We sell to club pilots who race small camera drones through gates outdoors. We want our own ready-built FPV racing quadcopter, flown by its live picture.

1. Volume is 1,000 a year, at a middle price.
2. With propellers and antenna fitted it must go into a case 330 mm square and 100 mm high.
3. Mass without battery is to be 300 g at most.
4. The pilot supplies the battery: four cells, 14.8 V, 1,300 to 1,500 mAh, about 180 g, with an XT60 plug. It is held by a strap up to 20 mm wide.
5. Full thrust must be at least ten times the flying weight, and top speed at least 100 km/h.
6. A heat lasts two minutes at 330 W on average, with short bursts of full throttle.
7. It must take the spares that pilots carry: five-inch propellers with a 5 mm bore and M5 nut, motors with M3 screws on a 16 mm circle, flight boards on a 30.5 mm square with M3 screws, and SMA antennas.
8. The camera is the common 26 mm kind, held by an M2 screw on each side. Pilots set its tilt at the field, anywhere from level to 50 degrees up, and it must stay there.
9. Picture goes out on 5.8 GHz and control comes in on 2.4 GHz. Loss of control signal must stop the motors.
10. Coloured lights must show from behind, so that pilots can tell the craft apart.
11. It will hit gates and fall on grass every race day. A damaged corner of the frame must be replaceable at the field with hand tools, without soldering and without taking the electronics apart.

# The design

**1. What the brief asks of one rotor and one corner**

I expect about 340 g, leads included, plus the 180 g battery: 520 g, or 5.1 N. Hovering takes 1.3 N per rotor. Ten times the weight takes 12.8 N per rotor, so I design for 15 N. For a fall I take 30 times the flying weight, about 150 N, on one motor or one cage post.

**2. Rotor spacing: the lens sets the width**

The motors stand 139 mm apart across and 165 mm along, and the propellers sweep 128.4 mm.

- A 139 mm square fails: the front discs would cut the lens.
- A square of the same diagonal, 152.5 mm, works. It is 13.5 mm wider through a gate and leaves 24 mm between front and rear discs, against 37 mm here.

The narrow front has a price. Near 15 degrees of tilt the blade tips pass about 2 mm from the lens rim. Blade and arm flex must be set against that gap.

**3. Corners that come off alone**

A one-piece frame has fewer joints, but one bent corner scraps it all. I use four separate arms, clamped between a 3 mm bottom plate and a 2 mm middle plate by twelve M3 bolts. Two bolts pass through each arm. The third also carries the boards, so the arm only forks round it. With two frame bolts and three motor screws out, the arm slides away and the motor stays on its leads. All four arms are one part, turned over for the other hand.

The arm is 5 mm thick and about 9.5 mm wide where it leaves the plates, 67 mm from the motor.

- In flight: 15 N × 67 mm / 38.5 mm³ = 26 MPa.
- In the fall: 260 MPa there and about 290 MPa beside the outer bolt's hole, against about 500 MPa at yield.

The front and rear arm roots leave a gap 20.4 mm wide and 5 mm high for the battery strap.

**4. Plate material: aluminium against carbon**

Woven carbon laminate is about as stiff at these sections and would save roughly 40 g. I choose 7075-T6 aluminium for three reasons:

- The arms curve through some 30 degrees, and metal is as strong across the curve as along it.
- It bends rather than splinters.
- The middle plate can take seats 0.8 mm deep without cut plies.

This choice costs the mass target, so it must be reversed before release: laminate arms and plates should give 340 − 40 = 300 g. That leaves no margin, so some grams more must be found elsewhere, first with titanium bolts for steel. Both figures are estimates, so a craft must be weighed. The arms' strength across the curve, the middle plate's ears, the seats and the press nuts' hold must then be worked out again.

**5. Motor: torque and the path of thrust**

Each rotor is driven directly by a 2306 outrunner of 2,500 rpm/V. That gives 60/(2π × 2,500) = 3.8 mN m per amp, so 0.15 N m at the 40 A peak. The propeller needs about 0.145 N m at 27,000 rpm. At 21 A lasting the motor gives 0.08 N m, well above the hover's 0.013 N m.

The propeller's pull runs down the shaft, through circlip and shim, into the lower of two 693 bearings and a shoulder in the base. The shaft's press fit in the bell carries none of it. Clip and shim pass through the arm's 7.5 mm hole, so a bell comes off with the motor in place.

A complete bought motor would also fit. I buy the stator, magnets and bearings, and make base, bell cap, flux ring and shaft, so that these can be sold as spares on known fits.

**6. Propeller: pitch from the speed wanted**

At 44 mm radius the blade rises 4.1 mm over 13.3 mm, a pitch of 2π × 44 × 4.1/13.3 = 85 mm. At 450 turns a second that is 38 m/s, or 138 km/h, which leaves slip above 100 km/h. Three blades should give about 14.5 N.

The material is PA6, which flows into the 0.5 mm trailing edge more readily than polycarbonate. Root stress is estimated at 26 to 30 MPa, still to be tested.

**7. A cage built round the camera's swing**

The case corners swing 14.3 mm about the pivot, and the deck lies 14.5 mm below it. The roof is cut open above the camera. Two 2 mm side plates stand 28 mm apart, and the M2 screws squeeze them onto the case, so friction holds the tilt. The front posts have 4.5 mm eyes for the driver.

The roof slopes 11 degrees to the tail, where only the boards need height. A flat roof would lift the tail and antenna by 10 mm. The sloping roof still clears the rear stack bolts by about 2.2 mm.

**8. Boards, heat and leads**

- A four-in-one speed controller sits below and a flight controller above it on silicone rings. Hard nuts clamp it from above, so the gyro is hardly shielded from vibration; soft grommets in wider holes are needed.
- The 330 W average is 22 A. The XT60 is rated for 60 A lasting and 180 A in bursts; full throttle takes 160 A.
- The controller loses an estimated 12 W at 84 A and relies on propeller wash.
- The receiver lies in a seat under the speed controller, 1.6 mm below the bare board.
- Three sleeved leads run along the top of each arm. The camera lead has a slack loop, and the antenna coax lets the roof lift 40 mm.
- A strip of coloured lamps faces aft between the rear posts.

**Making, at 1,000 craft a year**

- Plates and arms: routed from 7075 sheet and anodised; for release, routed from carbon laminate. No forming tools, but inside corners need a cutter's radius.
- Posts: milled from 7075, with blind M3 threads at both ends.
- Motor base and bell cap: turned, then milled. Flux ring: turned from mild steel tube. Shaft: turned from 420 stainless, hardened and ground.
- Propellers: injection moulded, one mould for each hand, 2,000 of each a year. Hub and bore need draft, except on the bore's short centring land.
- Boards: FR-4, etched, placed and reflowed.
- Bought: camera, video transmitter, receiver, antenna, plugs, battery pads, spacers and fasteners.

**Assembly**

1. Bond the battery pads under the bottom plate. Lay the arms between the plates and tighten the arm bolts into press nuts in the middle plate.
2. Fit the stack bolts, lower spacers and receiver.
3. Build and balance the motors, then screw them on from below.
4. Sleeve the motor leads, fit the speed controller and solder them to it. Fit the flight controller, solder the battery leads, and plug in the harness and the camera, receiver and lamp leads.
5. Bond the lamp strip between the rear posts and bolt this tail on.
6. Screw the camera between its plates, stand them on the deck and add the front posts.
7. Plug in the coax, close the roof, and fit antenna and propellers.

**Check against the brief**

1. Volume: met; 1,000 a year is some 20 a week by these processes. Price: not costed; parts and labour must be added up before release.
2. Size: met. The propellers sweep 267 by 293 mm; height is about 87 mm, against 330 mm square and 100 mm.
3. Mass: missed. The estimate is 340 g against 300 g; laminate arms and plates should bring it to about 300 g, to be confirmed on the scales, and more must come off for a margin.
4. Battery: plug and strap met, 20 mm through a 20.4 mm gap. Bolt heads stand 1.3 mm proud of the bottom plate and could pierce a cell in a crash, so four firm silicone pads, 3 mm thick, hold the battery 1.7 mm clear of them. A load of 150 N on about 320 mm² squeezes the pads by some 0.3 mm. Holes in them leave the frame bolts within reach. A hard hit on the battery is to be tested.
5. Thrust: to be tested; 4 × 14.5 N / 5.1 N = 11.4. Top speed: to be tested.
6. Heat of two minutes: met on charge. Four fifths of 1,300 mAh is 15.4 Wh, or 2.8 minutes at 330 W. Board temperature is to be tested, and the craft must not run under load in still air; in case it does, the speed controller's firmware throttles back from 100 °C. There is no fuse; firmware limits the current but can't stop a short circuit, which ends only when the XT60 is pulled. This fire risk stays open until the battery lead has a fuse that carries the 160 A bursts.
7. Spares: met on all four interfaces (M5 shaft, 16 mm circle, 30.5 mm square, SMA jack), though the arm takes only three of a motor's four screws; their hold in the fall must be worked out.
8. Camera: level to 50 degrees is free as drawn, but near 25 degrees the case clears the deck by only 14.5 − 14.3 = 0.2 mm. The bought case's tolerance must be checked, and the deck cut back if it rubs. Holding by friction is to be tested. At low tilt the blades cross the picture, and at 33 degrees the lens rim stands about 16 mm ahead of its plates. Both stay open: the lens needs a guard, and the buyer must be asked about blades in view.
9. Radio links: fitted. Motor stop on signal loss is to be tested, as is the receiver aerial's range close under the propellers.
10. Lights: fitted. How well they show in daylight is to be tested.
11. Corner replacement: met for an arm, with five screws and no soldering, but not for the bottom and middle plates, whose stack bolts carry the boards. Crash strength is to be tested, and the cage posts have yet to be worked out for 150 N. The weak spot is the middle plate's ear: a 150 N upward hit prises its rim with about 590 N, 5.3 mm outside the bolt, for some 450 MPa against about 500 at yield. It would bend before the arm, so the ears must be thickened. The press nuts' grip in hard 7075 also needs a test, and laminate opens both questions again.

One more test: an arm with its motor should resonate near 200 Hz, or 12,000 rpm, inside the working range. That is why every bell is balanced. The shaking that remains must be worked out, and the arm stiffened if it upsets the gyro.

The changes named here are not yet in the model: it still has aluminium arms and plates, steel bolts, thin ears and a hard-clamped flight controller, and no fuse or lens guard. The further grams that give the mass a margin have yet to be found.

design.py (build123d, millimetres) builds the pieces and their assembly, and ends with product, the parts list, where each made piece names the folder of its shop programs. Its other words: bodies: what moves as one, the first standing still; joins: how the copies of a body hold; joints: a tree, each at 0 in the pose drawn; holds_by: the pair that keeps a setting, or hand, or load; flexible: thin and springy; stops: copies that meet at the end of a range; cables: drawn only; order: each copy with the way it comes from, and how far; show: about six seconds of the product at work; in_place: wound, tied or threaded where it sits; yearly: how many are made in a year; spec: the ratings, loads, sizes and flows of such a product; drives: what moves each axis; tools: tool points with their payload; balances: it walks, flies, swims or balances; tolerances: datums, sizes and fits that matter, by piece. Part 1 of 2:

FILE: design.py
"""Five-inch FPV racing quadcopter. The nose points to -y; the aircraft's left side is +x."""
import math

from build123d import *


# ---- Frame: levels and bolt pattern ----
BOLT_HEAD_D, BOLT_HEAD_H = 6, 1.3
CELL_PAD_W, CELL_PAD_T, CELL_PAD_HOLE = 12, 3, 8  # holds the battery clear of the bolt heads, which are reached through its holes
BOTTOM_T, ARM_T, PLATE_T = 3, 5, 2
Z_BOTTOM = CELL_PAD_T  # without its battery the craft stands on the pads
Z_ARM = Z_BOTTOM + BOTTOM_T
Z_MIDDLE = Z_ARM + ARM_T
Z_DECK = Z_MIDDLE + PLATE_T
ARM_BOLT_L, POST_BOLT_L, STACK_BOLT_L = 12, 14, 28
MOTOR_X, MOTOR_Y = 69.5, 82.5
STACK = 30.5 / 2  # standard 30.5 mm flight stack
POST_X, POST_Y = 16.5, 28
ARM_BOLT = (25.2, 25.3)
M3_HOLE, CLINCH_HOLE = 3.3, 4.2
M3_CLOSE = 3.1  # the three bolts at each arm's root also locate it
CORNERS = [(1, -1), (-1, -1), (-1, 1), (1, 1)]  # front left, front right, rear right, rear left

# Outlines are (x, y) or (x, y, corner radius).
PLATE_WAIST = [(18.8, 10.5, 20), (32.4, 25.8, 0.8)]
BOLT_EAR = [(18, 32, 3), (13, 31.4, 3.2)]
BOTTOM_QUARTER = [*PLATE_WAIST, (25.3, 32.6, 0.8), (21.3, 29.6, 3), *BOLT_EAR, (13.2, 21, 4), (5.5, 16.5, 15)]
MIDDLE_HALF = [(9.5, -30, 1), (13.2, -37.8, 0.8), (17.4, -37.8, 0.8), (18.3, -31.8, 4), (25.3, -32.8, 0.8),
               *[(x, -y, r) for x, y, r in PLATE_WAIST[::-1]], *PLATE_WAIST, (25.3, 32.8, 0.8), (22, 31.7, 2), (10.2, 31.7, 0.8), (9, 29.6, 1)]
MIDDLE_NOTCH_Y, MIDDLE_NOTCH_R = 27.7, 2
WINDOW = [(4.2, 4.2, 0.8), (8.5, 4.2, 0.8), (12.2, 8, 0.8), (8, 12.2, 0.8), (4.2, 8.5, 0.8)]
CENTRE_HOLE, SMALL_HOLE_R = 7, 11
FORK, FORK_MOUTH, FORK_R = M3_CLOSE / math.sqrt(2), 11.6, 1.53  # round the stack bolt, so that an arm slides out alone
ARM_FORK = [(FORK_MOUTH, FORK_MOUTH + FORK, 0.8), (STACK, STACK + FORK, FORK_R), (STACK + FORK, STACK, FORK_R), (FORK_MOUTH + FORK, FORK_MOUTH, 0.8)]
ARM_ROOT = [(10.3, 15, 0.8), *ARM_FORK, (15.5, 9.8, 1.2), (19.8, 13, 4), (25.5, 21.4, 15)]
ARM_OUTLINE = [*ARM_ROOT, (50, 35.3, 50), (75.8, 78, 10), (83.5, 79.8, 1.5), (83.5, 85, 1.5), (74.3, 87.3, 9), (72.3, 95.6, 1.5),
               (66.5, 95.6, 1.5), (64, 76.5, 45), (45, 40.8, 50), (21.3, 30, 3), *BOLT_EAR, (13.2, 21, 6)]
ARM_CHAMFER, ARM_SHAFT_HOLE = 0.5, 7.5
MOTOR_PCD, MOTOR_SLOT_PCD = 16, 19  # standard motor circle of 16; one hole is slotted out to 19

# ---- Cage. The top plate slopes down to the tail; s runs along it ----
SLOPE, Z_TOP = 11, 38.5
TOP_FRONT_S, TOP_REAR_S = -27.2, 24.2
POST_W, REAR_FOOT = 5, 6.4
SEAT_DEPTH, SEAT_PLAY = 0.8, 0.05  # a groove in the deck keys each rear post's foot
CAGE_IN = POST_X - POST_W / 2
CAGE_OUT = CAGE_IN + PLATE_T
TAB_PLAY, TAB_R = 0.15, 0.55
TOP_TABS = [(-37.6, -33.3), (-23, -20.1)]
FOOT_TAB = (-35.4, -32.6)
TAB_H = 1.9
TOP_HALF = [(11, 33, 10), (20, 30.7, 1.5), (21.2, 17, 1.5), (17.7, 12, 1.5), (17.7, -9.5, 3), (21, -18.5, 3), (20.7, -29, 6), (18.7, -37.8, 0.8),
            (CAGE_OUT + TAB_PLAY, -37.8, 0.4), (CAGE_OUT + TAB_PLAY, TOP_TABS[0][1] + TAB_R, TAB_R), (13.4, TOP_TABS[0][1] + TAB_R, 0.4), (13.4, -16.2, 13)]
STRAP_SLOT_X, STRAP_SLOT_S, STRAP_SLOT = 14.7, -1.7, (24.5, 2)
TIE_HOLE, TIE_HOLE_X, TIE_HOLE_S = 5, 8.2, (-3.1, -11.6)
SMA_D, SMA_HOLE = 6.35, 6.5  # SMA, 1/4-36
PIVOT_Y, PIVOT_Z = -34.5, 27.5
BOSS_W, BOSS_H, BOSS_R = 6, 6.8, 1
FOOT_H = 6.5  # deep enough for a blind thread
POST_CHAMFER, REAR_CHAMFER, POST_EYE = 0.4, 0.3, 4.5
POST_TAP_DEPTH, POST_DRILL_DEPTH, M3_CORE, POST_SINK = 4.8, 5.6, 2.5, 3.5
WAIST_DEPTH, WAIST_Z = 1.6, (17.5, 21.7, 24.5, 26.3)
PLATE_SLOTS = [(6, 190, 212, 1.8), (9, -30, 25, 1.6)]  # about the camera pivot: radius, angles, width
PLATE_SLIT = ((-39, 31.5), (-36.6, 36.7), 1.2)

# ---- Motor 2306, from its seat on the arm ----
BELL_D, RING_ID, RING_Z, RING_CHAMFER = 28, 26, (4.6, 12.9), 0.2
RIM_Z, RIM_ID, CAP_Z = 13.7, 24, 16.7
SPIGOT_Z, COMB_Z, COMB_PLAY = 11.2, 10.2, 0.1  # the spigot in the flux ring ends in a comb that spaces the magnets
CAP_FLAT_D, CAP_EDGE_Z = 12, 14.8
CAP_HUB_D, CAP_HUB_Z, CAP_CEILING, CAP_BORE = 8.4, 13.4, 14.2, 5.2
FLANGE_D, FLANGE_T = 6.8, 0.8  # on the shaft, under the cap: it takes the propeller nut's pull
SPOKES = 6
SPOKE_HALF = [(9.1, 2, 0.8), (10, 3.4, 0.3), (13.8, 0.3)]
SPOKE_ROOT_R, SPOKE_CHAMFER = 2.2, 0.2
GLUE_GAP, PRESS, RING_PRESS, BEARING_PRESS = 0.04, 0.03, 0.04, 0.01
MAGNETS, MAGNET_ID, MAGNET_H, MAGNET_W = 14, 23.4, 6.5, 4.4
PUTTY_T, PUTTY_H, PUTTY_ARC = 0.6, 1.2, 15  # inside the spigot; the balancing machine gives each bell its own amount and place, for G6.3
TEETH, STATOR_D, STATOR_H, STATOR_Z = 12, 23, 6, 5.1
TUBE_D, YOKE_D, TOOTH_W, SHOE_T, SHOE_GAP = 10, 12.6, 1.6, 0.8, 1.6
COIL_R, COIL_W, COIL_OVER = (6.5, 10.4), (3.3, 4.9), 1.4
LUG_D, LUG_H, LUG_BLEND, COLLAR_D = 5.8, 3, 3, 11
BEARING_D, BEARING_BORE, BEARING_W, BEARING_RACE = 8, 3, 4, 4.4  # 693ZZ
BEARING_Z, SHOULDER_D, BALL_D, BALL_PCD = (2, 8.4), 6.8, 1.6, 5.3
TUBE_Z = BEARING_Z[1] + BEARING_W
SHAFT_D, SHAFT_Z, THREAD_L = 5, (0.4, 31.2), 10.5  # M5 x 0.8 propeller seat
PROPELLER_SEAT_D, JOURNAL_D = SHAFT_D - 0.02, BEARING_BORE - 0.01  # ground; the journal slides in bearing bores of 2.992 to 3.000
SHAFT_BORE, SHAFT_BORE_L, LEAD_IN = 2, 8, 0.3
SHIM_D, SHIM_T, END_PLAY = 6, 0.3, 0.1  # DIN 988 shim; one of 0.2 or 0.5 sets the play of a motor that needs it
CLIP_D, CLIP_T, GROOVE_D, CLIP_EYE = 4.4, 0.4, 2.8, (1.9, 1)  # DIN 471, 3 x 0.4
GROOVE_W = CLIP_T + 0.1
GROOVE_Z = BEARING_Z[0] - SHIM_T - END_PLAY - CLIP_T

# ---- Propeller of 5.1 inches, three aerofoil blades: about 14.5 N and 0.145 N m at 27,000 rpm ----
BLADES, HUB_D, HUB_H, HUB_ROUND, HUB_DRAFT = 3, 13.5, 7.5, 0.5, 1
HUB_LAND_Z, HUB_RELIEF = 3.2, 0.1  # a straight land centres the hub on the shaft's ground seat; above it the bore clears the thread
HUB_POCKET_R, HUB_POCKET_W, HUB_POCKET_ARC, HUB_POCKET_H = 4.6, 1.5, 60, 4.5
TRAILING_LAND, CAMBER = 0.5, 0.045
# Station, leading edge y and z, trailing edge y and z, thickness. The root swells into the hub, near the line of the blade's pull
BLADE_ROWS = [(4.2, 4.8, 4.6, -4.8, 2.8, 5), (5.6, 4.8, 5.3, -4.5, 2.8, 4.4), (7.2, 5.1, 6.3, -4.5, 2.7, 3.6), (9.5, 5.8, 7.6, -5, 2.4, 3),
              (14, 7.3, 9.1, -6.2, 1.5, 2.3), (20, 8.2, 9.5, -7.1, 1.4, 1.9),
              (26, 8.6, 9.4, -7.1, 2, 1.6), (32, 8.8, 9.1, -6.6, 2.8, 1.4), (38, 8.8, 8.8, -5.8, 3.6, 1.3), (44, 8.6, 8.5, -4.7, 4.4, 1.2),
              (50, 8.3, 8.1, -3.4, 5.1, 1.1), (55, 7.9, 7.7, -2, 5.5, 1), (59, 7.2, 7.3, -0.8, 5.7, 0.9), (62, 5.2, 6.6, -0.3, 5.6, 0.7), (64.2, 1.1, 5.4, -0.6, 5.1, 0.5)]
ROTOR_ANGLES = [62, 104, 97, 7]
NUT_FLANGE, NUT_AF, NUT_HEX_H, NUT_H, NUT_INSERT, NUT_LIP = (10.6, 1), 8, 4.2, 6.3, (6.8, 1.2), 0.2
NUT_THREAD_H = NUT_H - NUT_LIP - NUT_INSERT[1]

# ---- Stack ----
SPACER_AF, LOW_SPACER_H, HIGH_SPACER_H, STACK_NUT_H, DAMPER = 5.5, 5, 6, 2.4, (6.2, 1.5)
BOARD_HOLE, BOARD_R = 3.2, 3
ESC_W, ESC_L, ESC_T, ESC_TAB_X, ESC_TAB_W = 37, 38.6, 1.6, 28.3, 16
FC_W, FC_T = 36.4, 1.2
Z_ESC = Z_DECK + LOW_SPACER_H
Z_FC = Z_ESC + ESC_T + HIGH_SPACER_H + DAMPER[1]
PHASE_PADS_X, PHASE_PAD_Y = (9.9, 5.95, 2), 17.5
BATTERY_PAD_X, BATTERY_PAD_Y = 25.2, 4
BATTERY_HOLE, PHASE_SLOT = 3, (2, 1.1)  # plated through
SOCKET_DEPTH, SOCKET_H, SOCKET_OUT, ESC_SOCKET_Y, FC_SOCKET_Y = 4.3, 2.9, 15.4, 0, 2  # JST SH, 1 mm pitch
PLUG_DEPTH, PLUG_H, PLUG_TONGUE = 2, 2.8, (3, 1.8)
HARNESS = ["#2fb89c", "white", "white", "#2fb89c", "yellow", "black", "white", "red"]
VTX, VTX_AT = (20, 20, 3.4), (-7.6, 0.5)
COAX_SOCKET, COAX_SOCKET_AT, COAX_PLUG = (2.6, 0.35, 2, 1.25), (8, 8), (2.8, 2.1, 3)  # U.FL, in a corner that the transmitter's can leaves free
VTX_BOARD_T, VTX_CORNER = 0.8, 4.2
WIRE_PAD_PITCH, CAMERA_SOCKET_X, RECEIVER_SOCKET_X, LAMP_SOCKET_X = 2, 8, -4.5, 4.5
LEAD_CLIP, LEAD_CLIP_Y, LEAD_CLIP_WALL, RIBBON_PITCH = (5, 4), -17.5, 0.7, 1  # holds the camera's lead
RECEIVER, RECEIVER_Y, TAPE_T = (15.2, 10.2, 3.7), 17.9, 0.5  # FrSky XM, 15 x 10 x 3.5, in its sleeve; under the stack
RECEIVER_PLAY = 0.3  # in a seat in the deck, which keeps it off the speed controller
AERIAL_TUBE, AERIAL_CLIP, AERIAL_CLIP_Y = (2, 1.3, 44), (7, 4), 25.3  # stands the aerial's last 31 mm, a quarter wave, clear of the tail
LAMP_BOARD, LAMP_Y, LAMP_Z, LAMP_PITCH = (27.4, 8, 1), 24.9, 20.7, 7.3
LAMP_TONGUE, LAMP_PLAY = (2, 4.4), 0.15  # bedded in silicone adhesive in the posts' pockets

# ---- Camera, along its optical axis from the pivot ----
CAMERA_TILT, CAMERA_W, CAMERA_BACK, CAMERA_WALL, COVER_T = 33, 26, -5.2, 1.2, 0.8
CAMERA_CORNER = 2.2
CAMERA_FLARE = [(3, 25.4, 0.9), (5, 22.2, 0.8), (8, 18.4, 1.2), (11, 15.9, 2.6), (13, 15, 4.3)]  # place, width, and the facet that creases each corner
LENS_THREAD, LENS_D, LENS_AT, GLASS_D = 12, 17, (18.8, 22.8), 14  # M12 x 0.5 lens
LOCK_RING_D, LOCK_RING_H, LOCK_RING_RIBS = 16, 2.3, 30
CAMERA_TRAVEL = [-117, 86]  # from the set tilt until the lens meets a plate. It is flown from level to 55 degrees up; far past that its lead holds it first
CAMERA_PLUG, CAMERA_PLUG_AT = (6, 3.5, 3), (-8, -8.5)

# ---- Antenna, along its axis from the top plate ----
SMA_AF, SMA_NUT_H, SMA_WASHER, SMA_THREAD_H = 8, 2.2, (9, 0.6), 9
COUPLING_Z, STEM_Z, STEM_D, COAX_D = (3.4, 6.2, 12), (13.6, 29.6), 6, 3.6
HEAD_Z, HEAD_LOBE, HEAD_SIDE, HEAD_ROOM = 43, 15.6, 10.4, (17, 5)
HEAD_RINGS = [(1, 0, 0), (0.99, 3, 2.2), (0.97, 6.2, 4.4), (0.92, 8.2, 5.8), (0.8, 9, 6.8), (0.62, 8.2, 7.2)]  # size, height at lobe and side
HEAD_FLAT_D, HEAD_FLAT_H, NECK_D = 10, 7.3, (8.6, 5)

# ---- Leads ----
XT60, XT60_FRONT, XT60_REAR, XT60_PITCH = (15.6, 8.1), 15.5, 11.5, 7.2  # XT60H plug
XT60_SEAM = [(-1, 0.6), (-0.55, 1.8), (0, 0.8), (0.55, 1.8), (1, 0.6)]  # share of the half width, and how far the body reaches into the cover
XT60_AT, XT60_YAW, XT60_DROOP = (119.5, 23, 14.1), 39, 18
PHASE_D, BATTERY_D, SIGNAL_D, PIGTAIL_D = 1.6, 3.5, 0.9, 1.1
SLEEVE, SLEEVE_WALL = (6.8, 4.4), 0.35
SLEEVE_PATH = [(60, 67.7, 13.4), (55, 55.4, 14.1), (47.7, 44.2, 15.3), (38.8, 34.3, 16.9), (29, 27.6, 18.5)]

UP = (Align.CENTER, Align.CENTER, Align.MIN)
DOWN = (Align.CENTER, Align.CENTER, Align.MAX)
TOP = Location((0, 0, Z_TOP), (-SLOPE, 0, 0))


def on_top(s, height=0):
    """The (y, z) of a place s along the top plate, at a height over its upper face."""
    p = (TOP * Pos(0, s, height)).position
    return p.Y, p.Z


def both_sides(half):
    return [*half, *[(-p[0], *p[1:]) for p in half[::-1]]]


def outline(corners):
    """A face of straight edges, with a tangent arc at each corner that has a radius."""
    turns = []
    for before, here, after in zip(corners[-1:] + corners[:-1], corners, corners[1:] + corners[:1]):
        p, radius = Vector(here[:2]), here[2] if len(here) > 2 else 0
        back, on = (Vector(before[:2]) - p).normalized(), (Vector(after[:2]) - p).normalized()
        half = math.acos(back.dot(on)) / 2
        reach = radius / math.tan(half)
        turns.append((p + back * reach, p + (back + on).normalized() * (radius / math.sin(half) - radius), p + on * reach))
    edges = []
    for (start, middle, end), following in zip(turns, turns[1:] + turns[:1]):
        if start != end:
            edges.append(Edge.make_three_point_arc(start, middle, end))
        edges.append(Edge.make_line(end, following[0]))
    face = Face(Wire(edges))
    return face if face.normal_at().Z > 0 else -face


def turned(profile):
    """The face of a half section of (radius, z) points, to revolve about z."""
    return Plane.XZ * outline(profile)


# ---------------------------------------------------------------- Frame plates

def four(x, y):
    return [(sx * x, sy * y) for sx, sy in CORNERS]


def plate_windows():
    with BuildSketch() as windows:
        with PolarLocations(0, 4):
            add(outline(WINDOW))
        Circle(CENTRE_HOLE / 2)
    return windows.sketch


def tab_slots(first, last):
    with BuildSketch() as slots:
        with Locations([(side * (CAGE_IN + PLATE_T / 2), (first + last) / 2) for side in (1, -1)]):
            RectangleRounded(PLATE_T + 2 * TAB_PLAY, last - first + 2 * TAB_R, TAB_R)
    return slots.sketch


def make_bottom_plate():
    with BuildPart() as plate:
        with BuildSketch():
            add(outline(both_sides([*[(x, -y, r) for x, y, r in BOTTOM_QUARTER[::-1]], *BOTTOM_QUARTER])))
            add(plate_windows(), mode=Mode.SUBTRACT)
            with PolarLocations(SMALL_HOLE_R, 4):
                Circle(M3_HOLE / 2, mode=Mode.SUBTRACT)
            with Locations(*four(STACK, STACK), *four(POST_X, POST_Y), *four(*ARM_BOLT)):
                Circle(M3_CLOSE / 2, mode=Mode.SUBTRACT)
        extrude(amount=BOTTOM_T)
    return plate.part


def make_arm():
    """The rear left arm, about the frame's centre. Turned over, it serves the other hand."""
    with BuildPart() as arm:
        with BuildSketch():
            add(outline(ARM_OUTLINE))
        extrude(amount=ARM_T)
        chamfer(arm.edges().group_by(Axis.Z)[0] + arm.edges().group_by(Axis.Z)[-1], ARM_CHAMFER)
        with BuildSketch():
            with Locations((POST_X, POST_Y), ARM_BOLT):
                Circle(M3_CLOSE / 2)
            with Locations((MOTOR_X + MOTOR_PCD / 2, MOTOR_Y), (MOTOR_X, MOTOR_Y - MOTOR_PCD / 2)):
                Circle(M3_HOLE / 2)
            with Locations((MOTOR_X, MOTOR_Y)):
                Circle(ARM_SHAFT_HOLE / 2)
            with Locations((MOTOR_X, MOTOR_Y + (MOTOR_PCD + MOTOR_SLOT_PCD) / 4)):
                SlotCenterToCenter((MOTOR_SLOT_PCD - MOTOR_PCD) / 2, M3_HOLE, rotation=90)
        extrude(amount=ARM_T, mode=Mode.SUBTRACT)
    return arm.part


def deck_seats():
    """The receiver's seat, and those of the rear posts, which run out at the deck's rear edge."""
    with BuildSketch() as seats:
        with Locations([(side * POST_X, POST_Y - REAR_FOOT / 2 - 1) for side in (1, -1)]):
            RectangleRounded(POST_W + 2 * SEAT_PLAY, 2 * REAR_FOOT, 0.8, align=(Align.CENTER, Align.MIN))
        with Locations((0, RECEIVER_Y)):
            RectangleRounded(RECEIVER[0] + 2 * RECEIVER_PLAY, RECEIVER[1] + 2 * RECEIVER_PLAY, 0.8)
    return seats.sketch


def make_middle_plate():
    with BuildPart() as plate:
        with BuildSketch():
            left, right = MIDDLE_HALF, [(-x, y, r) for x, y, r in MIDDLE_HALF[::-1]]
            add(outline([(0, -MIDDLE_NOTCH_Y, MIDDLE_NOTCH_R), *left, (0, MIDDLE_NOTCH_Y, MIDDLE_NOTCH_R), *right]))
            add(plate_windows(), mode=Mode.SUBTRACT)
            add(tab_slots(*FOOT_TAB), mode=Mode.SUBTRACT)
            with Locations(*four(STACK, STACK), *four(POST_X, POST_Y)):
                Circle(M3_CLOSE / 2, mode=Mode.SUBTRACT)
            with Locations(*four(*ARM_BOLT)):
                Circle(CLINCH_HOLE / 2, mode=Mode.SUBTRACT)
        extrude(amount=PLATE_T)
        with BuildSketch(Plane.XY.offset(PLATE_T)):
            add(deck_seats())
        extrude(amount=-SEAT_DEPTH, mode=Mode.SUBTRACT)
    return plate.part


def make_top_plate():
    with BuildPart() as plate:
        with BuildSketch():
            add(outline(both_sides(TOP_HALF)))
            add(tab_slots(*TOP_TABS[1]), mode=Mode.SUBTRACT)
            with Locations((STRAP_SLOT_X, STRAP_SLOT_S), (-STRAP_SLOT_X, STRAP_SLOT_S)):
                SlotOverall(*STRAP_SLOT, rotation=90, mode=Mode.SUBTRACT)
            with Locations([(side * TIE_HOLE_X, s) for side in (1, -1) for s in TIE_HOLE_S]):
                RectangleRounded(TIE_HOLE, TIE_HOLE, 1, mode=Mode.SUBTRACT)
            with Locations([(side * POST_X, s) for side in (1, -1) for s in (TOP_FRONT_S, TOP_REAR_S)]):
                Circle(M3_HOLE / 2, mode=Mode.SUBTRACT)
            with Locations((0, TOP_REAR_S)):
                Circle(SMA_HOLE / 2, mode=Mode.SUBTRACT)
        extrude(amount=PLATE_T)
    return plate.part


def under_top(s, depth=0, radius=0):
    return (*on_top(s, -PLATE_T - depth), radius)


def make_camera_plate():
    """Drawn flat: its x and y are the aircraft's y and z."""
    notch = BOSS_W / 2 + TAB_PLAY
    (front_0, front_1), (rear_0, rear_1) = TOP_TABS
    corners = [(-37.5, Z_DECK, 0.4), (FOOT_TAB[0], Z_DECK, TAB_R), (FOOT_TAB[0], Z_DECK - TAB_H, 0.3), (FOOT_TAB[1], Z_DECK - TAB_H, 0.3), (FOOT_TAB[1], Z_DECK, TAB_R),
               (-POST_Y - notch, Z_DECK), (-POST_Y - notch, Z_DECK + FOOT_H + TAB_PLAY, TAB_R), (-24, Z_DECK + FOOT_H + TAB_PLAY, 1), (-22.3, 25.7, 6), (-21.5, 34.7, 3),
               under_top(-17.5, 0, 0.4), under_top(rear_1, 0, TAB_R), under_top(rear_1, -TAB_H, 0.3), under_top(rear_0, -TAB_H, 0.3), under_top(rear_0, 0, TAB_R),
               under_top(TOP_FRONT_S + notch), under_top(TOP_FRONT_S + notch, BOSS_H + TAB_PLAY, TAB_R), under_top(TOP_FRONT_S - notch, BOSS_H + TAB_PLAY, TAB_R),
               under_top(TOP_FRONT_S - notch), under_top(front_1, 0, TAB_R), under_top(front_1, -TAB_H, 0.3), under_top(front_0, -TAB_H, 0.4),
               (-37.6, 38.7, 4), (-42.8, 27.2, 6)]
    with BuildPart() as plate:
        with BuildSketch():
            add(outline(corners))
            for radius, start, end, width in PLATE_SLOTS:
                SlotArc(Edge.make_circle(radius, Plane((PIVOT_Y, PIVOT_Z)), start, end), width, mode=Mode.SUBTRACT)
            SlotArc(Edge.make_line(*PLATE_SLIT[:2]), PLATE_SLIT[2], mode=Mode.SUBTRACT)
            with Locations((PIVOT_Y, PIVOT_Z)):
                Circle(1.1, mode=Mode.SUBTRACT)
        extrude(amount=PLATE_T)
    return plate.part


# ---------------------------------------------------------------- Posts, about the deck's centre line

FRONT_FOOT = [(-POST_Y - BOSS_W / 2, Z_DECK), (-POST_Y + BOSS_W / 2, Z_DECK), (-POST_Y + BOSS_W / 2, Z_DECK + FOOT_H, BOSS_R)]
FRONT_POST = [*FRONT_FOOT, (-29, Z_DECK + FOOT_H, 1.1), (-31, 24.2, 1.5), (-31, 29.2, 1.5), (-29.5, 31.7, 1.5), (-26, 32.7, 1), (-22.4, 38.7, 1),
              under_top(-22.4), under_top(TOP_FRONT_S - BOSS_W / 2), under_top(TOP_FRONT_S - BOSS_W / 2, 3.6, 1.5), (-38.6, PIVOT_Z, 2), (-POST_Y - BOSS_W / 2, Z_DECK + 1.5, 1.5)]
FRONT_BOSSES = [[*FRONT_FOOT, (-POST_Y - BOSS_W / 2, Z_DECK + FOOT_H, BOSS_R)],
                [under_top(TOP_FRONT_S + BOSS_W / 2), under_top(TOP_FRONT_S - BOSS_W / 2),
                 under_top(TOP_FRONT_S - BOSS_W / 2, BOSS_H, BOSS_R), under_top(TOP_FRONT_S + BOSS_W / 2, BOSS_H, BOSS_R)]]
Z_SEAT = Z_DECK - SEAT_DEPTH
REAR_POST = [(POST_Y - REAR_FOOT / 2, Z_SEAT), (POST_Y + REAR_FOOT / 2, Z_SEAT), (POST_Y + REAR_FOOT / 2, 17.7, 2), (28.2, 22.2, 3), under_top(TOP_REAR_S + 3.3),
             under_top(TOP_REAR_S - 3), under_top(TOP_REAR_S - 3, 7, 2), (22.8, 21.2, 3), (POST_Y - REAR_FOOT / 2, 16.2, 3)]
FRONT_HOLES, REAR_HOLES = (-POST_Y, Z_DECK, TOP_FRONT_S), (POST_Y, Z_SEAT, TOP_REAR_S)


def post_mouths(side, y, z, s):
    """The mouths of the bolt's hole from below and the screw's through the top plate."""
    return [(Location((side * POST_X, y, z)), Z_DECK - z), (TOP * Location((side * POST_X, s, -PLATE_T), (180, 0, 0)), 0)]


def post_holes(*places):
    """Blind, countersunk M3 holes."""
    with BuildPart() as holes:
        for mouth, deeper in post_mouths(1, *places):
            with Locations(mouth):
                Cone(POST_SINK / 2, 1.5, POST_SINK / 2 - 1.5, align=UP)
                Cylinder(1.5, POST_TAP_DEPTH + deeper, align=UP)
                Cylinder(M3_CORE / 2, POST_DRILL_DEPTH + deeper, align=UP)
    return holes.part


def make_front_post_left():
    with BuildPart() as post:
        with BuildSketch(Plane.YZ.offset(CAGE_OUT)):
            add(outline(FRONT_POST))
            with Locations((PIVOT_Y, PIVOT_Z)):
                Circle(POST_EYE / 2, mode=Mode.SUBTRACT)
        extrude(amount=POST_W - PLATE_T)
        chamfer(post.edges().group_by(Axis.X)[-1], POST_CHAMFER)
        with BuildSketch(Plane.YZ.offset(CAGE_IN)):
            for boss in FRONT_BOSSES:
                add(outline(boss))
        extrude(amount=PLATE_T)
        add(post_holes(*FRONT_HOLES), mode=Mode.SUBTRACT)
    return post.part


def lamp_pocket():
    with BuildSketch() as pocket:
        RectangleRounded(LAMP_BOARD[2] + 2 * LAMP_PLAY, LAMP_TONGUE[1] + 1, TAB_R)
    return pocket.sketch


def post_waist():
    """What is cut from the rear post's outer face, seen from the front."""
    face, (low, first, last, high) = CAGE_IN + POST_W, WAIST_Z
    return outline([(face + POST_W, 0), (face, 0), (face, low, 2), (face - WAIST_DEPTH, first, 2), (face - WAIST_DEPTH, last, 2), (face, high, 1), (face, Z_TOP), (face + POST_W, Z_TOP)])


def rear_post_blank():
    """The post with its waist, and the long edges of its outer face."""
    with BuildPart() as post:
        with BuildSketch(Plane.YZ.offset(CAGE_IN)):
            add(outline(REAR_POST))
        extrude(amount=POST_W)
        with BuildSketch(Plane.XZ):
            add(post_waist())
        extrude(amount=-2 * POST_Y, mode=Mode.SUBTRACT)
    return post.part, post.edges().filter_by(lambda edge: edge.bounding_box().min.X > CAGE_OUT and abs(edge.tangent_at(0.5).Z) > 0.3)


def make_rear_post_left():
    blank, rim = rear_post_blank()
    with BuildPart() as post:
        add(blank.chamfer(REAR_CHAMFER, None, rim))
        # pocket for the lamp strip's tongue
        with BuildSketch(Plane.YZ.offset(CAGE_IN)):
            with Locations((LAMP_Y + LAMP_BOARD[2] / 2, LAMP_Z)):
                add(lamp_pocket())
        extrude(amount=LAMP_TONGUE[0], mode=Mode.SUBTRACT)
        add(post_holes(*REAR_HOLES), mode=Mode.SUBTRACT)
    return post.part


def make_front_post_right():
    with BuildPart() as post:
        add(mirror(make_front_post_left(), Plane.YZ, mode=Mode.PRIVATE))
    return post.part


def make_rear_post_right():
    with BuildPart() as post:
        add(mirror(make_rear_post_left(), Plane.YZ, mode=Mode.PRIVATE))
    return post.part


# ---------------------------------------------------------------- Motor

def base_lugs():
    reach, half = MOTOR_PCD / 2 + LUG_D / 2, LUG_D / 2
    lug = [(reach, -half, half - 0.1), (reach, half, half - 0.1), (half + 0.6, half + 0.6, LUG_BLEND)]
    return outline([(*tuple(Vector(x, y).rotate(Axis.Z, 90 * k))[:2], r) for k in range(4) for x, y, r in lug])


def make_motor_base():
    seat, tube, collar = (BEARING_D - BEARING_PRESS) / 2, (TUBE_D - GLUE_GAP) / 2, COLLAR_D / 2
    with BuildPart() as base:
        with BuildSketch():
            add(base_lugs())
            with PolarLocations(MOTOR_PCD / 2, 4):
                Circle(1.5, mode=Mode.SUBTRACT)
        extrude(amount=LUG_H)
        revolve(turned([(0, 0), (collar, 0), (collar, STATOR_Z), (tube, STATOR_Z), (tube, TUBE_Z - LEAD_IN), (tube - LEAD_IN, TUBE_Z), (0, TUBE_Z)]), Axis.Z)
        low, high = BEARING_Z[0] + BEARING_W, BEARING_Z[1]
        revolve(turned([(0, 0), (seat + LEAD_IN, 0), (seat, LEAD_IN), (seat, low), (SHOULDER_D / 2, low), (SHOULDER_D / 2, high),
                        (seat, high), (seat, TUBE_Z - LEAD_IN), (seat + LEAD_IN, TUBE_Z), (0, TUBE_Z)]), Axis.Z, mode=Mode.SUBTRACT)
    return base.part


def cap_spokes():
    """Six arrow-headed spokes, seen from above."""
    half, step = SPOKE_HALF[0][1], 360 / SPOKES
    spoke = [*[(p[0], -p[1], *p[2:]) for p in SPOKE_HALF], *SPOKE_HALF[::-1], (half / math.tan(math.radians(step / 2)), half, SPOKE_ROOT_R)]
    return outline([(*tuple(Vector(p[:2]).rotate(Axis.Z, step * k))[:2], *p[2:]) for k in range(SPOKES) for p in spoke])


def magnet_notch():
    with BuildSketch() as notch, Locations((RIM_ID / 2, 0)):
        Rectangle(BELL_D - RIM_ID, MAGNET_W + COMB_PLAY)
    return notch.sketch


def make_bell_cap():
    bore, rim, spigot = CAP_BORE / 2, BELL_D / 2, (RING_ID + RING_PRESS) / 2
    with BuildPart() as spokes:
        revolve(turned([(0, RIM_Z), (rim, RIM_Z), (rim, CAP_EDGE_Z), (CAP_FLAT_D / 2, CAP_Z), (0, CAP_Z)]), Axis.Z)
        extrude(Plane.XY.offset(RIM_Z) * cap_spokes(), amount=CAP_Z, mode=Mode.INTERSECT)
        chamfer([edge for edge in spokes.faces().filter_by(GeomType.CONE).edges() if edge.geom_type not in (GeomType.CIRCLE, GeomType.LINE)], SPOKE_CHAMFER)
    with BuildPart() as cap:
        revolve(turned([(RIM_ID / 2, COMB_Z), (spigot - LEAD_IN, COMB_Z), (spigot, COMB_Z + LEAD_IN), (spigot, RING_Z[1]), (rim, RING_Z[1]), (rim, RIM_Z), (RIM_ID / 2, RIM_Z)]), Axis.Z)
        add(spokes.part)
        revolve(turned([(0, RIM_Z), (RIM_ID / 2, RIM_Z), (RIM_ID / 2, CAP_CEILING), (0, CAP_CEILING)]), Axis.Z, mode=Mode.SUBTRACT)
        with Locations((0, 0, CAP_HUB_Z)):
            Cylinder(CAP_HUB_D / 2, CAP_CEILING - CAP_HUB_Z, align=UP)
        revolve(turned([(0, CAP_HUB_Z), (bore + LEAD_IN, CAP_HUB_Z), (bore, CAP_HUB_Z + LEAD_IN), (bore, CAP_Z - LEAD_IN), (bore + LEAD_IN, CAP_Z), (0, CAP_Z)]), Axis.Z, mode=Mode.SUBTRACT)
        with BuildSketch(Plane.XY.offset(COMB_Z)), PolarLocations(0, MAGNETS):
            add(magnet_notch())
        extrude(amount=SPIGOT_Z - COMB_Z, mode=Mode.SUBTRACT)
    return cap.part


def make_flux_ring():
    with BuildPart() as ring:
        with BuildSketch(Plane.XY.offset(RING_Z[0])):
            Circle(BELL_D / 2)
            Circle(RING_ID / 2, mode=Mode.SUBTRACT)
        extrude(amount=RING_Z[1] - RING_Z[0])
        chamfer(ring.edges().group_by(Axis.Z)[-1], RING_CHAMFER)
    return ring.part


def make_motor_shaft():
    """Thread and propeller seat pass freely through the cap, so that only the larger seat behind them presses."""
    (foot, tip), journal, seat, plain, thread = SHAFT_Z, JOURNAL_D / 2, (CAP_BORE + PRESS) / 2, PROPELLER_SEAT_D / 2, SHAFT_D / 2
    with BuildPart() as shaft:
        revolve(turned([(0, foot), (journal - LEAD_IN, foot), (journal, foot + LEAD_IN), (journal, GROOVE_Z), (GROOVE_D / 2, GROOVE_Z), (GROOVE_D / 2, GROOVE_Z + GROOVE_W),
                        (journal, GROOVE_Z + GROOVE_W), (journal, TUBE_Z), (BEARING_RACE / 2, TUBE_Z), (BEARING_RACE / 2, CAP_HUB_Z - FLANGE_T),
                        (FLANGE_D / 2, CAP_HUB_Z - FLANGE_T), (FLANGE_D / 2, CAP_HUB_Z), (seat, CAP_HUB_Z), (seat, CAP_Z - LEAD_IN), (plain, CAP_Z), (plain, tip - THREAD_L), (thread, tip - THREAD_L),
                        (thread, tip - 0.5), (thread - 0.5, tip), (SHAFT_BORE / 2 + 0.5, tip), (SHAFT_BORE / 2, tip - 0.5), (SHAFT_BORE / 2, tip - SHAFT_BORE_L), (0, tip - SHAFT_BORE_L)]), Axis.Z)
    return shaft.part


def make_magnet():
    with BuildPart() as magnet:
        with BuildSketch(Plane.XY.offset(SPIGOT_Z)):
            Circle((RING_ID - GLUE_GAP) / 2)
            Circle(MAGNET_ID / 2, mode=Mode.SUBTRACT)
            Rectangle(RING_ID, MAGNET_W, align=(Align.MIN, Align.CENTER), mode=Mode.INTERSECT)
        extrude(amount=-MAGNET_H)
    return magnet.part


def make_balancing_putty():
    wall = RIM_ID / 2
    with BuildPart() as putty:
        revolve(turned([(wall, RING_Z[1] - PUTTY_H), (wall, RING_Z[1]), (wall - PUTTY_T, RING_Z[1], 0.4), (wall - PUTTY_T, RING_Z[1] - PUTTY_H, 0.4)]), Axis.Z, PUTTY_ARC)
    return putty.part


def make_stator_core():
    with BuildPart() as core:
        with BuildSketch(Plane.XY.offset(STATOR_Z)):
            Circle(STATOR_D / 2)
            Circle(STATOR_D / 2 - SHOE_T, mode=Mode.SUBTRACT)
            with PolarLocations(STATOR_D / 2, TEETH, start_angle=180 / TEETH):
                Rectangle(4 * SHOE_T, SHOE_GAP, mode=Mode.SUBTRACT)
            Circle(YOKE_D / 2)
            with PolarLocations((STATOR_D - SHOE_T + TUBE_D) / 4, TEETH):
                Rectangle((STATOR_D - SHOE_T - TUBE_D) / 2, TOOTH_W)
            Circle(TUBE_D / 2, mode=Mode.SUBTRACT)
        extrude(amount=STATOR_H)
    return core.part


def make_winding():
    """Twelve coils, joined by the cross-over wires under them."""
    middle, height = STATOR_Z + STATOR_H / 2, STATOR_H + 2 * COIL_OVER
    with BuildPart() as coil:
        for radius, width in zip(COIL_R, COIL_W):
            with BuildSketch(Plane.YZ.offset(radius)), Locations((0, middle)):
                SlotOverall(height, width, rotation=90)
        loft()
        with Locations((COIL_R[0], 0, middle)):
            Box(STATOR_D, TOOTH_W, STATOR_H, mode=Mode.SUBTRACT)
    with BuildPart() as winding:
        with PolarLocations(0, TEETH):
            add(coil.part)
        with BuildSketch(Plane.XY.offset(STATOR_Z - COIL_OVER + 0.1)):
            Circle(COIL_R[0] + 1.2)
            Circle(COIL_R[0] + 0.3, mode=Mode.SUBTRACT)
        extrude(amount=0.8)
    return winding.part


def make_ring(outer, inner, height):
    with BuildPart() as ring:
        with BuildSketch():
            Circle(outer / 2)
            Circle(inner / 2, mode=Mode.SUBTRACT)
        extrude(amount=height)
    return ring.part


def make_bearing_outer():
    """The outer ring with its shields, and the balls as one ring that runs in the inner ring's track"""
    race, shield, outer, middle = BEARING_RACE / 2 + 0.05, SHOULDER_D / 2, BEARING_D / 2, BEARING_W / 2
    with BuildPart() as ring:
        revolve(turned([(race, 0.2), (shield, 0.2), (shield, 0), (outer, 0), (outer, BEARING_W), (shield, BEARING_W), (shield, BEARING_W - 0.2), (race, BEARING_W - 0.2)]), Axis.Z)
        with Locations((0, 0, middle)):
            Torus(BALL_PCD / 2, BALL_D / 2)
    return ring.part


def make_bearing_inner():
    with BuildPart() as ring:
        add(make_ring(BEARING_RACE, BEARING_BORE, BEARING_W))
        with Locations((0, 0, BEARING_W / 2)):
            Torus(BALL_PCD / 2, BALL_D / 2 + 0.02, mode=Mode.SUBTRACT)
    return ring.part


def make_circlip():
    with BuildPart() as clip:
        add(make_ring(CLIP_D, GROOVE_D, CLIP_T))
        with PolarLocations((GROOVE_D + CLIP_EYE[0]) / 2 + 0.02, 2, start_angle=-30, angular_range=120):
            Cylinder(CLIP_EYE[0] / 2, CLIP_T, align=UP)
            Cylinder(CLIP_EYE[1] / 2, CLIP_T, align=UP, mode=Mode.SUBTRACT)
        with Locations((CLIP_D / 2, 0)):
            Box(CLIP_D, 0.8, 3 * CLIP_T, mode=Mode.SUBTRACT)
    return clip.part


# ---------------------------------------------------------------- Propeller

def camber_line(row, hand, count=9):
    """Points of a blade section from the leading to the trailing edge, each with half the blade's depth there."""
    x, lead_y, lead_z, trail_y, trail_z, thick = row
    span, rise = lead_y - trail_y, lead_z - trail_z
    steep = math.hypot(span, rise) / span
    shares, land = [(k / (count - 1)) ** 2 for k in range(count)], max(TRAILING_LAND, thick / 5)
    return [(Vector(x, hand * (lead_y - span * u), lead_z - rise * u + 4 * CAMBER * span * u * (1 - u)),
             Vector(0, 0, steep * (2.6 * (thick - land / 3) * math.sqrt(u) * (1 - u) + land * u) / 2)) for u in shares]


def blade_section(row, hand):
    """A round nose, the greatest thickness at a third of the chord, and a narrow land at the trailing edge."""
    line = camber_line(row, hand)
    skin = [*[p + h for p, h in line[:0:-1]], *[p - h for p, h in line]]
    return Face(Wire([Edge.make_spline(skin, parameters=list(range(len(skin)))), Edge.make_line(skin[-1], skin[0])]))


def propeller(hand):
    """Hand 1 turns anticlockwise from above, hand -1 clockwise. The gate under the hub is cut flush before it is balanced."""
    with BuildPart() as blade:
        loft([blade_section(row, hand) for row in BLADE_ROWS])
    with BuildPart() as prop:
        bore, lean = SHAFT_D / 2, math.tan(math.radians(HUB_DRAFT))
        revolve(turned([(bore, LEAD_IN), (bore + LEAD_IN, 0), (HUB_D / 2, 0), (HUB_D / 2 - HUB_H * lean, HUB_H, HUB_ROUND),
                        (bore + HUB_RELIEF + (HUB_H - HUB_LAND_Z) * lean, HUB_H), (bore + HUB_RELIEF, HUB_LAND_Z), (bore, HUB_LAND_Z)]), Axis.Z)
        with PolarLocations(0, BLADES):
            add(blade.part)
        with BuildSketch() as pockets, PolarLocations(0, BLADES):
            SlotArc(Edge.make_circle(HUB_POCKET_R, Plane.XY, -HUB_POCKET_ARC / 2, HUB_POCKET_ARC / 2), HUB_POCKET_W)
        extrude(pockets.sketch, amount=HUB_POCKET_H, dir=(0, 0, 1), taper=1, mode=Mode.SUBTRACT)
    return prop.part


def make_propeller_ccw():
    return propeller(1)


def make_propeller_cw():
    return propeller(-1)


# ---------------------------------------------------------------- Boards

def stack_board(width, length, thickness, tab=False):
    with BuildPart() as board:
        with BuildSketch():
            x, y, edge = width / 2, length / 2, ESC_TAB_W / 2
            lug = [(x, -edge, 1), (ESC_TAB_X, -edge, 0.5), (ESC_TAB_X, edge, 0.5), (x, edge, 1)] if tab else []
            add(outline([(x, -y, BOARD_R), *lug, (x, y, BOARD_R), (-x, y, BOARD_R), (-x, -y, BOARD_R)]))
            with Locations(*four(STACK, STACK)):
                Circle(BOARD_HOLE / 2, mode=Mode.SUBTRACT)
        extrude(amount=thickness)
    return board.part


def make_speed_controller():
    with BuildPart() as board:
        add(stack_board(ESC_W, ESC_L, ESC_T, tab=True))
        with BuildSketch():
            with Locations((BATTERY_PAD_X, BATTERY_PAD_Y), (BATTERY_PAD_X, -BATTERY_PAD_Y)):
                Circle(BATTERY_HOLE / 2)
            with Locations([place for x in PHASE_PADS_X for place in four(x, PHASE_PAD_Y)]):
                SlotOverall(*PHASE_SLOT)
        extrude(amount=ESC_T, mode=Mode.SUBTRACT)
    return board.part


def make_flight_controller():
    return stack_board(FC_W, FC_W, FC_T)


def make_lamp_strip():
    x, y, end, tongue = LAMP_BOARD[0] / 2, LAMP_BOARD[1] / 2, LAMP_BOARD[0] / 2 + LAMP_TONGUE[0], LAMP_TONGUE[1] / 2
    with BuildPart() as board:
        with BuildSketch():
            add(outline(both_sides([(x, -y), (x, -tongue, 0.5), (end, -tongue), (end, tongue), (x, tongue, 0.5), (x, y)])))
        extrude(amount=LAMP_BOARD[2])
    return board.part


# ---------------------------------------------------------------- Bought: fasteners

def hexagon(across_flats, height, z=0):
    """A hexagon prism with its corners chamfered at both ends."""
    flat, corner = across_flats / 2, across_flats / math.sqrt(3)
    drop = (corner - flat) * math.tan(math.radians(30))
    with BuildPart() as prism:
        with BuildSketch(Plane.XY.offset(z)):
            RegularPolygon(corner, 6)
        extrude(amount=height)
        revolve(turned([(0, z), (flat - 0.1, z), (corner + 0.1, z + drop + 0.1), (corner + 0.1, z + height - drop - 0.1), (flat - 0.1, z + height), (0, z + height)]), Axis.Z, mode=Mode.INTERSECT)
    return prism.part


def make_screw(d, length, head, socket):
    """head: (radius, z) points from under the head to its crown."""
    with BuildPart() as screw:
        revolve(turned([(0, -length), (d / 2 - 0.3, -length), (d / 2, 0.3 - length), (d / 2, 0), *head, (0, head[-1][1])]), Axis.Z)
        with BuildSketch(Plane.XY.offset(head[-1][1])):
            RegularPolygon(socket / 2, 6, major_radius=False)
        extrude(amount=-1, mode=Mode.SUBTRACT)
    return screw.part


def make_frame_bolt(length):
    return make_screw(3, length, [(BOLT_HEAD_D / 2, 0), (BOLT_HEAD_D / 2, BOLT_HEAD_H, 0.4)], 2)


def make_button_screw(length):
    return make_screw(3, length, [(2.85, 0), (2.85, 0.3), (2.3, 1.2, 2), (1.3, 1.65)], 2)


def make_camera_screw():
    return make_screw(2, 5, [(1.9, 0), (1.9, 2, 0.2)], 1.5)


def make_press_nut():
    with BuildPart() as nut:
        revolve(turned([(1.5, -0.9), (CLINCH_HOLE / 2, -0.9), (CLINCH_HOLE / 2, 0), (3.15, 0), (3.15, 1.5, 0.3), (1.5, 1.5)]), Axis.Z)
    return nut.part


def make_battery_pad():
    """It surrounds the heads of one stack bolt and one frame bolt, and serves all four corners."""
    apart = POST_Y - STACK
    with BuildPart() as pad:
        with BuildSketch():
            SlotCenterToCenter(apart, CELL_PAD_W, rotation=90)
            with Locations((0, apart / 2), (0, -apart / 2)):
                Circle(CELL_PAD_HOLE / 2, mode=Mode.SUBTRACT)
        extrude(amount=CELL_PAD_T)
    return pad.part


def make_nut(across_flats, height, d):
    with BuildPart() as nut:
        add(hexagon(across_flats, height))
        Cylinder(d / 2, height, align=UP, mode=Mode.SUBTRACT)
    return nut.part


def make_propeller_nut():
    with BuildPart() as nut:
        revolve(turned([(0, 0), (NUT_FLANGE[0] / 2, 0), (NUT_FLANGE[0] / 2, NUT_FLANGE[1] / 2), (NUT_AF / 2 - 0.1, NUT_FLANGE[1] + 0.3), (NUT_AF / 2 - 0.1, NUT_H, 0.5), (0, NUT_H)]), Axis.Z)
        add(hexagon(NUT_AF, NUT_HEX_H - 0.2, 0.2))
        Cylinder(SHAFT_D / 2, NUT_H, align=UP, mode=Mode.SUBTRACT)
        with Locations((0, 0, NUT_THREAD_H)):
            Cylinder(NUT_INSERT[0] / 2, NUT_INSERT[1], align=UP, mode=Mode.SUBTRACT)
            Cylinder(NUT_INSERT[0] / 2 - NUT_LIP, NUT_H, align=UP, mode=Mode.SUBTRACT)
    return nut.part

# ---------------------------------------------------------------- Bought: camera. Its optical axis is z, and y is its up

def make_camera_case():
    inside = CAMERA_W - 2 * CAMERA_WALL
    with BuildPart() as case:
        for z, width, facet in CAMERA_FLARE:
            with BuildSketch(Plane.XY.offset(z)) as section:
                Rectangle(width, width)
                chamfer(section.vertices(), facet)
        loft()
        with BuildSketch(Plane.XY.offset(CAMERA_BACK)):
            RectangleRounded(CAMERA_W, CAMERA_W, CAMERA_CORNER)
        extrude(amount=CAMERA_FLARE[0][0] - CAMERA_BACK)
        with BuildSketch(Plane.XY.offset(CAMERA_BACK)):
            RectangleRounded(inside, inside, 1)
        extrude(amount=CAMERA_FLARE[0][0] - CAMERA_BACK - 0.5, mode=Mode.SUBTRACT)
        Cylinder(LENS_THREAD / 2, CAMERA_FLARE[-1][0], align=UP, mode=Mode.SUBTRACT)
        with Locations(Location((CAGE_IN, 0, 0), (0, 90, 0)), Location((-CAGE_IN, 0, 0), (0, -90, 0))):
            Cylinder(2.4, 4.5, align=DOWN)
            Cylinder(1, 3.8, align=DOWN, mode=Mode.SUBTRACT)
    return case.part


def make_camera_cover():
    with BuildPart() as cover:
        with BuildSketch(Plane.XY.offset(CAMERA_BACK - COVER_T)):
            RectangleRounded(CAMERA_W, CAMERA_W, CAMERA_CORNER)
            with Locations(CAMERA_PLUG_AT):
                Rectangle(CAMERA_PLUG[0] + 0.2, CAMERA_PLUG[1] + 0.2, mode=Mode.SUBTRACT)
        extrude(amount=COVER_T)
        with Locations([(k * 9.5, -k * 9.5, CAMERA_BACK - COVER_T) for k in (1, -1)]):
            Cylinder(1.5, 0.5, align=DOWN)
    return cover.part


def make_camera_board():
    """The sensor board with its image sensor"""
    inside = CAMERA_W - 2 * CAMERA_WALL
    with BuildPart() as board:
        with BuildSketch(Plane.XY.offset(CAMERA_BACK + 0.5)):
            RectangleRounded(inside, inside, 1)
        extrude(amount=1)
        with Locations((0, 0, CAMERA_BACK + 1.5)):
            Box(10, 10, 1.5, align=UP)
    return board.part


def make_lens_barrel():
    with BuildPart() as barrel:
        revolve(turned([(3, 3), (LENS_THREAD / 2, 3), (LENS_THREAD / 2, LENS_AT[0]), (LENS_D / 2, LENS_AT[0], 0.4), (LENS_D / 2, LENS_AT[1], 0.4),
                        (GLASS_D / 2, LENS_AT[1]), (GLASS_D / 2, LENS_AT[1] - 2), (3, LENS_AT[1] - 2)]), Axis.Z)
    return barrel.part


def make_lens_glass():
    with BuildPart() as glass:
        with BuildSketch(Plane.XZ):
            with BuildLine():
                Polyline((0, LENS_AT[1]), (0, LENS_AT[1] - 2), (GLASS_D / 2, LENS_AT[1] - 2), (GLASS_D / 2, LENS_AT[1] - 1.2))
                TangentArc((0, LENS_AT[1]), (GLASS_D / 2, LENS_AT[1] - 1.2), tangent=(1, 0))
            make_face()
        revolve(axis=Axis.Z)
    return glass.part


def make_lock_ring():
    with BuildPart() as ring:
        with BuildSketch():
            Circle(LOCK_RING_D / 2)
            Circle(LENS_THREAD / 2, mode=Mode.SUBTRACT)
            with PolarLocations(LOCK_RING_D / 2, LOCK_RING_RIBS):
                Rectangle(0.8, 0.7, mode=Mode.SUBTRACT)
        extrude(amount=LOCK_RING_H)
    return ring.part


def make_block(size):
    with BuildPart() as block:
        Box(*size, align=UP)
    return block.part


# ---------------------------------------------------------------- Bought: antenna, from the top plate's upper face

def make_sma_jack():
    with BuildPart() as jack:
        with Locations((0, 0, -PLATE_T)):
            Cylinder(SMA_D / 2, SMA_THREAD_H + PLATE_T, align=UP)
        add(hexagon(SMA_AF, 2, -PLATE_T - 2))
        with Locations((0, 0, -PLATE_T - 2)):
            Box(4, 4, 3.5, align=DOWN)
        with Locations(Location((0, 0, -PLATE_T - 3.8), (0, -90, 0))):
            Cylinder(1.2, 5, align=UP)
        with Locations((0, 0, SMA_THREAD_H)):
            Cylinder(2.3, 2, align=DOWN, mode=Mode.SUBTRACT)
    return jack.part


def make_antenna_coupling():
    low, middle, high = COUPLING_Z
    with BuildPart() as nut:
        revolve(turned([(0, low), (3.8, low), (3.8, high), (3, high), (3, STEM_Z[0]), (0, STEM_Z[0])]), Axis.Z)
        add(hexagon(SMA_AF, high - middle, middle))
        Cylinder(SMA_D / 2, SMA_THREAD_H, align=UP, mode=Mode.SUBTRACT)
    return nut.part


def make_antenna_stem():
    with BuildPart() as stem:
        revolve(turned([(0, STEM_Z[0]), (STEM_D / 2 + 0.5, STEM_Z[0]), (STEM_D / 2, STEM_Z[0] + 2, 5), (STEM_D / 2 - 0.2, STEM_Z[1] - 0.5), (COAX_D / 2, STEM_Z[1] - 0.5),
                        (COAX_D / 2, HEAD_Z - 2), (0, HEAD_Z - 2)]), Axis.Z)
    return stem.part


def make_antenna_element():
    """Radiating discs on the end of the coax"""
    with BuildPart() as element:
        Cylinder(1, 4.8, align=UP)
        with Locations((0, 0, 0), (0, 0, 4)):
            Cylinder(HEAD_ROOM[0] / 2 - 1, 0.5, align=UP)
    return element.part


def head_ring(size, lobe_z, side_z, radius=None):
    points = []
    for k in range(32):
        angle = math.radians(k * 360 / 32)
        lobe = math.sin(2 * angle) ** 2
        reach = radius or size * (HEAD_SIDE + (HEAD_LOBE - HEAD_SIDE) * (0.55 * lobe + 0.45 * lobe ** 2))
        points.append((reach * math.cos(angle), reach * math.sin(angle), side_z + (lobe_z - side_z) * lobe))
    return Wire([Edge.make_spline(points, periodic=True, parameters=list(range(33)))])


def make_antenna_cover(neck=False):
    """One half of the four-lobed cover, from the seam."""
    with BuildPart() as cover:
        add(Solid.make_loft([*[head_ring(*ring) for ring in HEAD_RINGS], head_ring(1, HEAD_FLAT_H, HEAD_FLAT_H, HEAD_FLAT_D / 2)]))
        Cylinder(HEAD_ROOM[0] / 2, HEAD_ROOM[1], align=UP, mode=Mode.SUBTRACT)
        if neck:
            with Locations((0, 0, HEAD_FLAT_H)):
                Cone(NECK_D[0] / 2, NECK_D[1] / 2, HEAD_Z - STEM_Z[1] - HEAD_FLAT_H, align=UP)
            Cylinder(COAX_D / 2, HEAD_Z, align=UP, mode=Mode.SUBTRACT)
    return cover.part


# ---------------------------------------------------------------- Bought: plugs and sleeves

def xt60_section(inset=0):
    w, h = XT60[0] / 2 - inset, XT60[1] / 2 - inset
    return outline([(w, -h, 0.4), (w, h, 0.4), (2.6 - w, h), (-w, h - 2.4), (-w, 2.4 - h), (2.6 - w, -h)])


def xt60_shoulder():
    """The body's wavy shoulder, on which the cover seats."""
    half = XT60[0] / 2
    with BuildPart() as shoulder:
        with BuildSketch(Plane.XZ):
            with BuildLine():
                wave = Spline([(share * half, XT60_REAR - reach) for share, reach in XT60_SEAM])
                Polyline(wave @ 1, (half + 1, (wave @ 1).Y), (half + 1, XT60_REAR), (-half - 1, XT60_REAR), (-half - 1, (wave @ 0).Y), wave @ 0)
            make_face()
        extrude(amount=XT60[1], both=True)
    return shoulder.part


def xt60_rear():
    with BuildPart() as rear:
        with BuildSketch():
            RectangleRounded(*XT60, 3.4)
        extrude(amount=XT60_REAR)
        fillet(rear.edges().group_by(Axis.Z)[0], 0.8)
        with GridLocations(XT60_PITCH, 1, 2, 1):
            Cylinder(2.3, XT60_REAR, align=UP, mode=Mode.SUBTRACT)
    return rear.part


def make_xt60_body():
    """It plugs in along z; z = 0 is the rear face of its cover."""
    with BuildPart() as body:
        add(xt60_rear() & xt60_shoulder())
        with BuildSketch(Plane.XY.offset(XT60_REAR)):
            add(xt60_section())
        extrude(amount=XT60_FRONT)
        with BuildSketch(Plane.XY.offset(XT60_REAR)):
            RectangleRounded(XT60[0] + 1.2, XT60[1] + 0.2, 1.5)
        extrude(amount=1.5)
        with BuildSketch(Plane.XY.offset(XT60_REAR + XT60_FRONT)):
            add(xt60_section(0.8))
        extrude(amount=-8, mode=Mode.SUBTRACT)
        with GridLocations(XT60_PITCH, 1, 2, 1):
            Cylinder(1.75, XT60_REAR + XT60_FRONT, align=UP, mode=Mode.SUBTRACT)
    return body.part


def make_xt60_cover():
    with BuildPart() as cover:
        add(xt60_rear())
        add(xt60_shoulder(), mode=Mode.SUBTRACT)
        with Locations([(0, side * XT60[1] / 2, z) for side in (1, -1) for z in (2.4, 4.2, 6)]):
            Box(9, 0.6, 0.8, mode=Mode.SUBTRACT)
    return cover.part


def make_xt60_pin():
    tip = XT60_REAR + XT60_FRONT - 1
    with BuildPart() as pin:
        revolve(turned([(0, 5), (2.1, 5), (2.1, XT60_REAR), (1.75, XT60_REAR), (1.75, tip, 0.8), (0.8, tip), (0.8, XT60_REAR), (0, XT60_REAR)]), Axis.Z)
        with Locations((0, 0, tip)):
            Box(0.5, 4, 5, align=DOWN, mode=Mode.SUBTRACT)
    return pin.part


def make_socket(ways):
    """It hangs under a board, with its mouth to -x."""
    with BuildPart() as socket:
        Box(SOCKET_DEPTH, ways + 2, SOCKET_H, align=DOWN)
        with Locations(((PLUG_TONGUE[0] - SOCKET_DEPTH) / 2, 0, -SOCKET_H / 2)):
            Box(PLUG_TONGUE[0], ways + 0.4, PLUG_TONGUE[1], mode=Mode.SUBTRACT)
    return socket.part


def make_plug(ways):
    with BuildPart() as plug:
        with Locations((-(SOCKET_DEPTH + PLUG_DEPTH) / 2, 0, -SOCKET_H / 2)):
            Box(PLUG_DEPTH, ways + 2, PLUG_H)
        with Locations(((PLUG_TONGUE[0] - SOCKET_DEPTH) / 2, 0, -SOCKET_H / 2)):
            Box(PLUG_TONGUE[0], ways + 0.4 + PRESS, PLUG_TONGUE[1])
    return plug.part


def make_video_transmitter():
    with BuildPart() as module:
        with BuildSketch():
            RectangleRounded(VTX[0] - 0.6, VTX[1] - 0.6, 0.6)
            with Locations((VTX[0] / 2, VTX[1] / 2)):
                RectangleRounded(2 * VTX_CORNER, 2 * VTX_CORNER, 0.6, mode=Mode.SUBTRACT)
        extrude(amount=VTX[2])
        fillet(module.edges().group_by(Axis.Z)[-1], 0.4)
        Box(*VTX[:2], VTX_BOARD_T, align=UP)
        with Locations((*COAX_SOCKET_AT, VTX_BOARD_T)):
            Box(COAX_SOCKET[0], COAX_SOCKET[0], COAX_SOCKET[1], align=UP)
            Cylinder(COAX_SOCKET[2] / 2, COAX_SOCKET[3], align=UP)
    return module.part


def make_coax_plug():
    """It stands on its socket's foot; the cable leaves along x."""
    across, height, tail = COAX_PLUG
    with BuildPart() as plug:
        Cylinder(across / 2, height, align=UP)
        with Locations((0, 0, height)):
            Box(tail, PIGTAIL_D + 0.3, PIGTAIL_D + 0.1, align=(Align.MIN, Align.CENTER, Align.MAX))
        Cylinder((COAX_SOCKET[2] - PRESS) / 2, COAX_SOCKET[3] - COAX_SOCKET[1], align=UP, mode=Mode.SUBTRACT)
    return plug.part
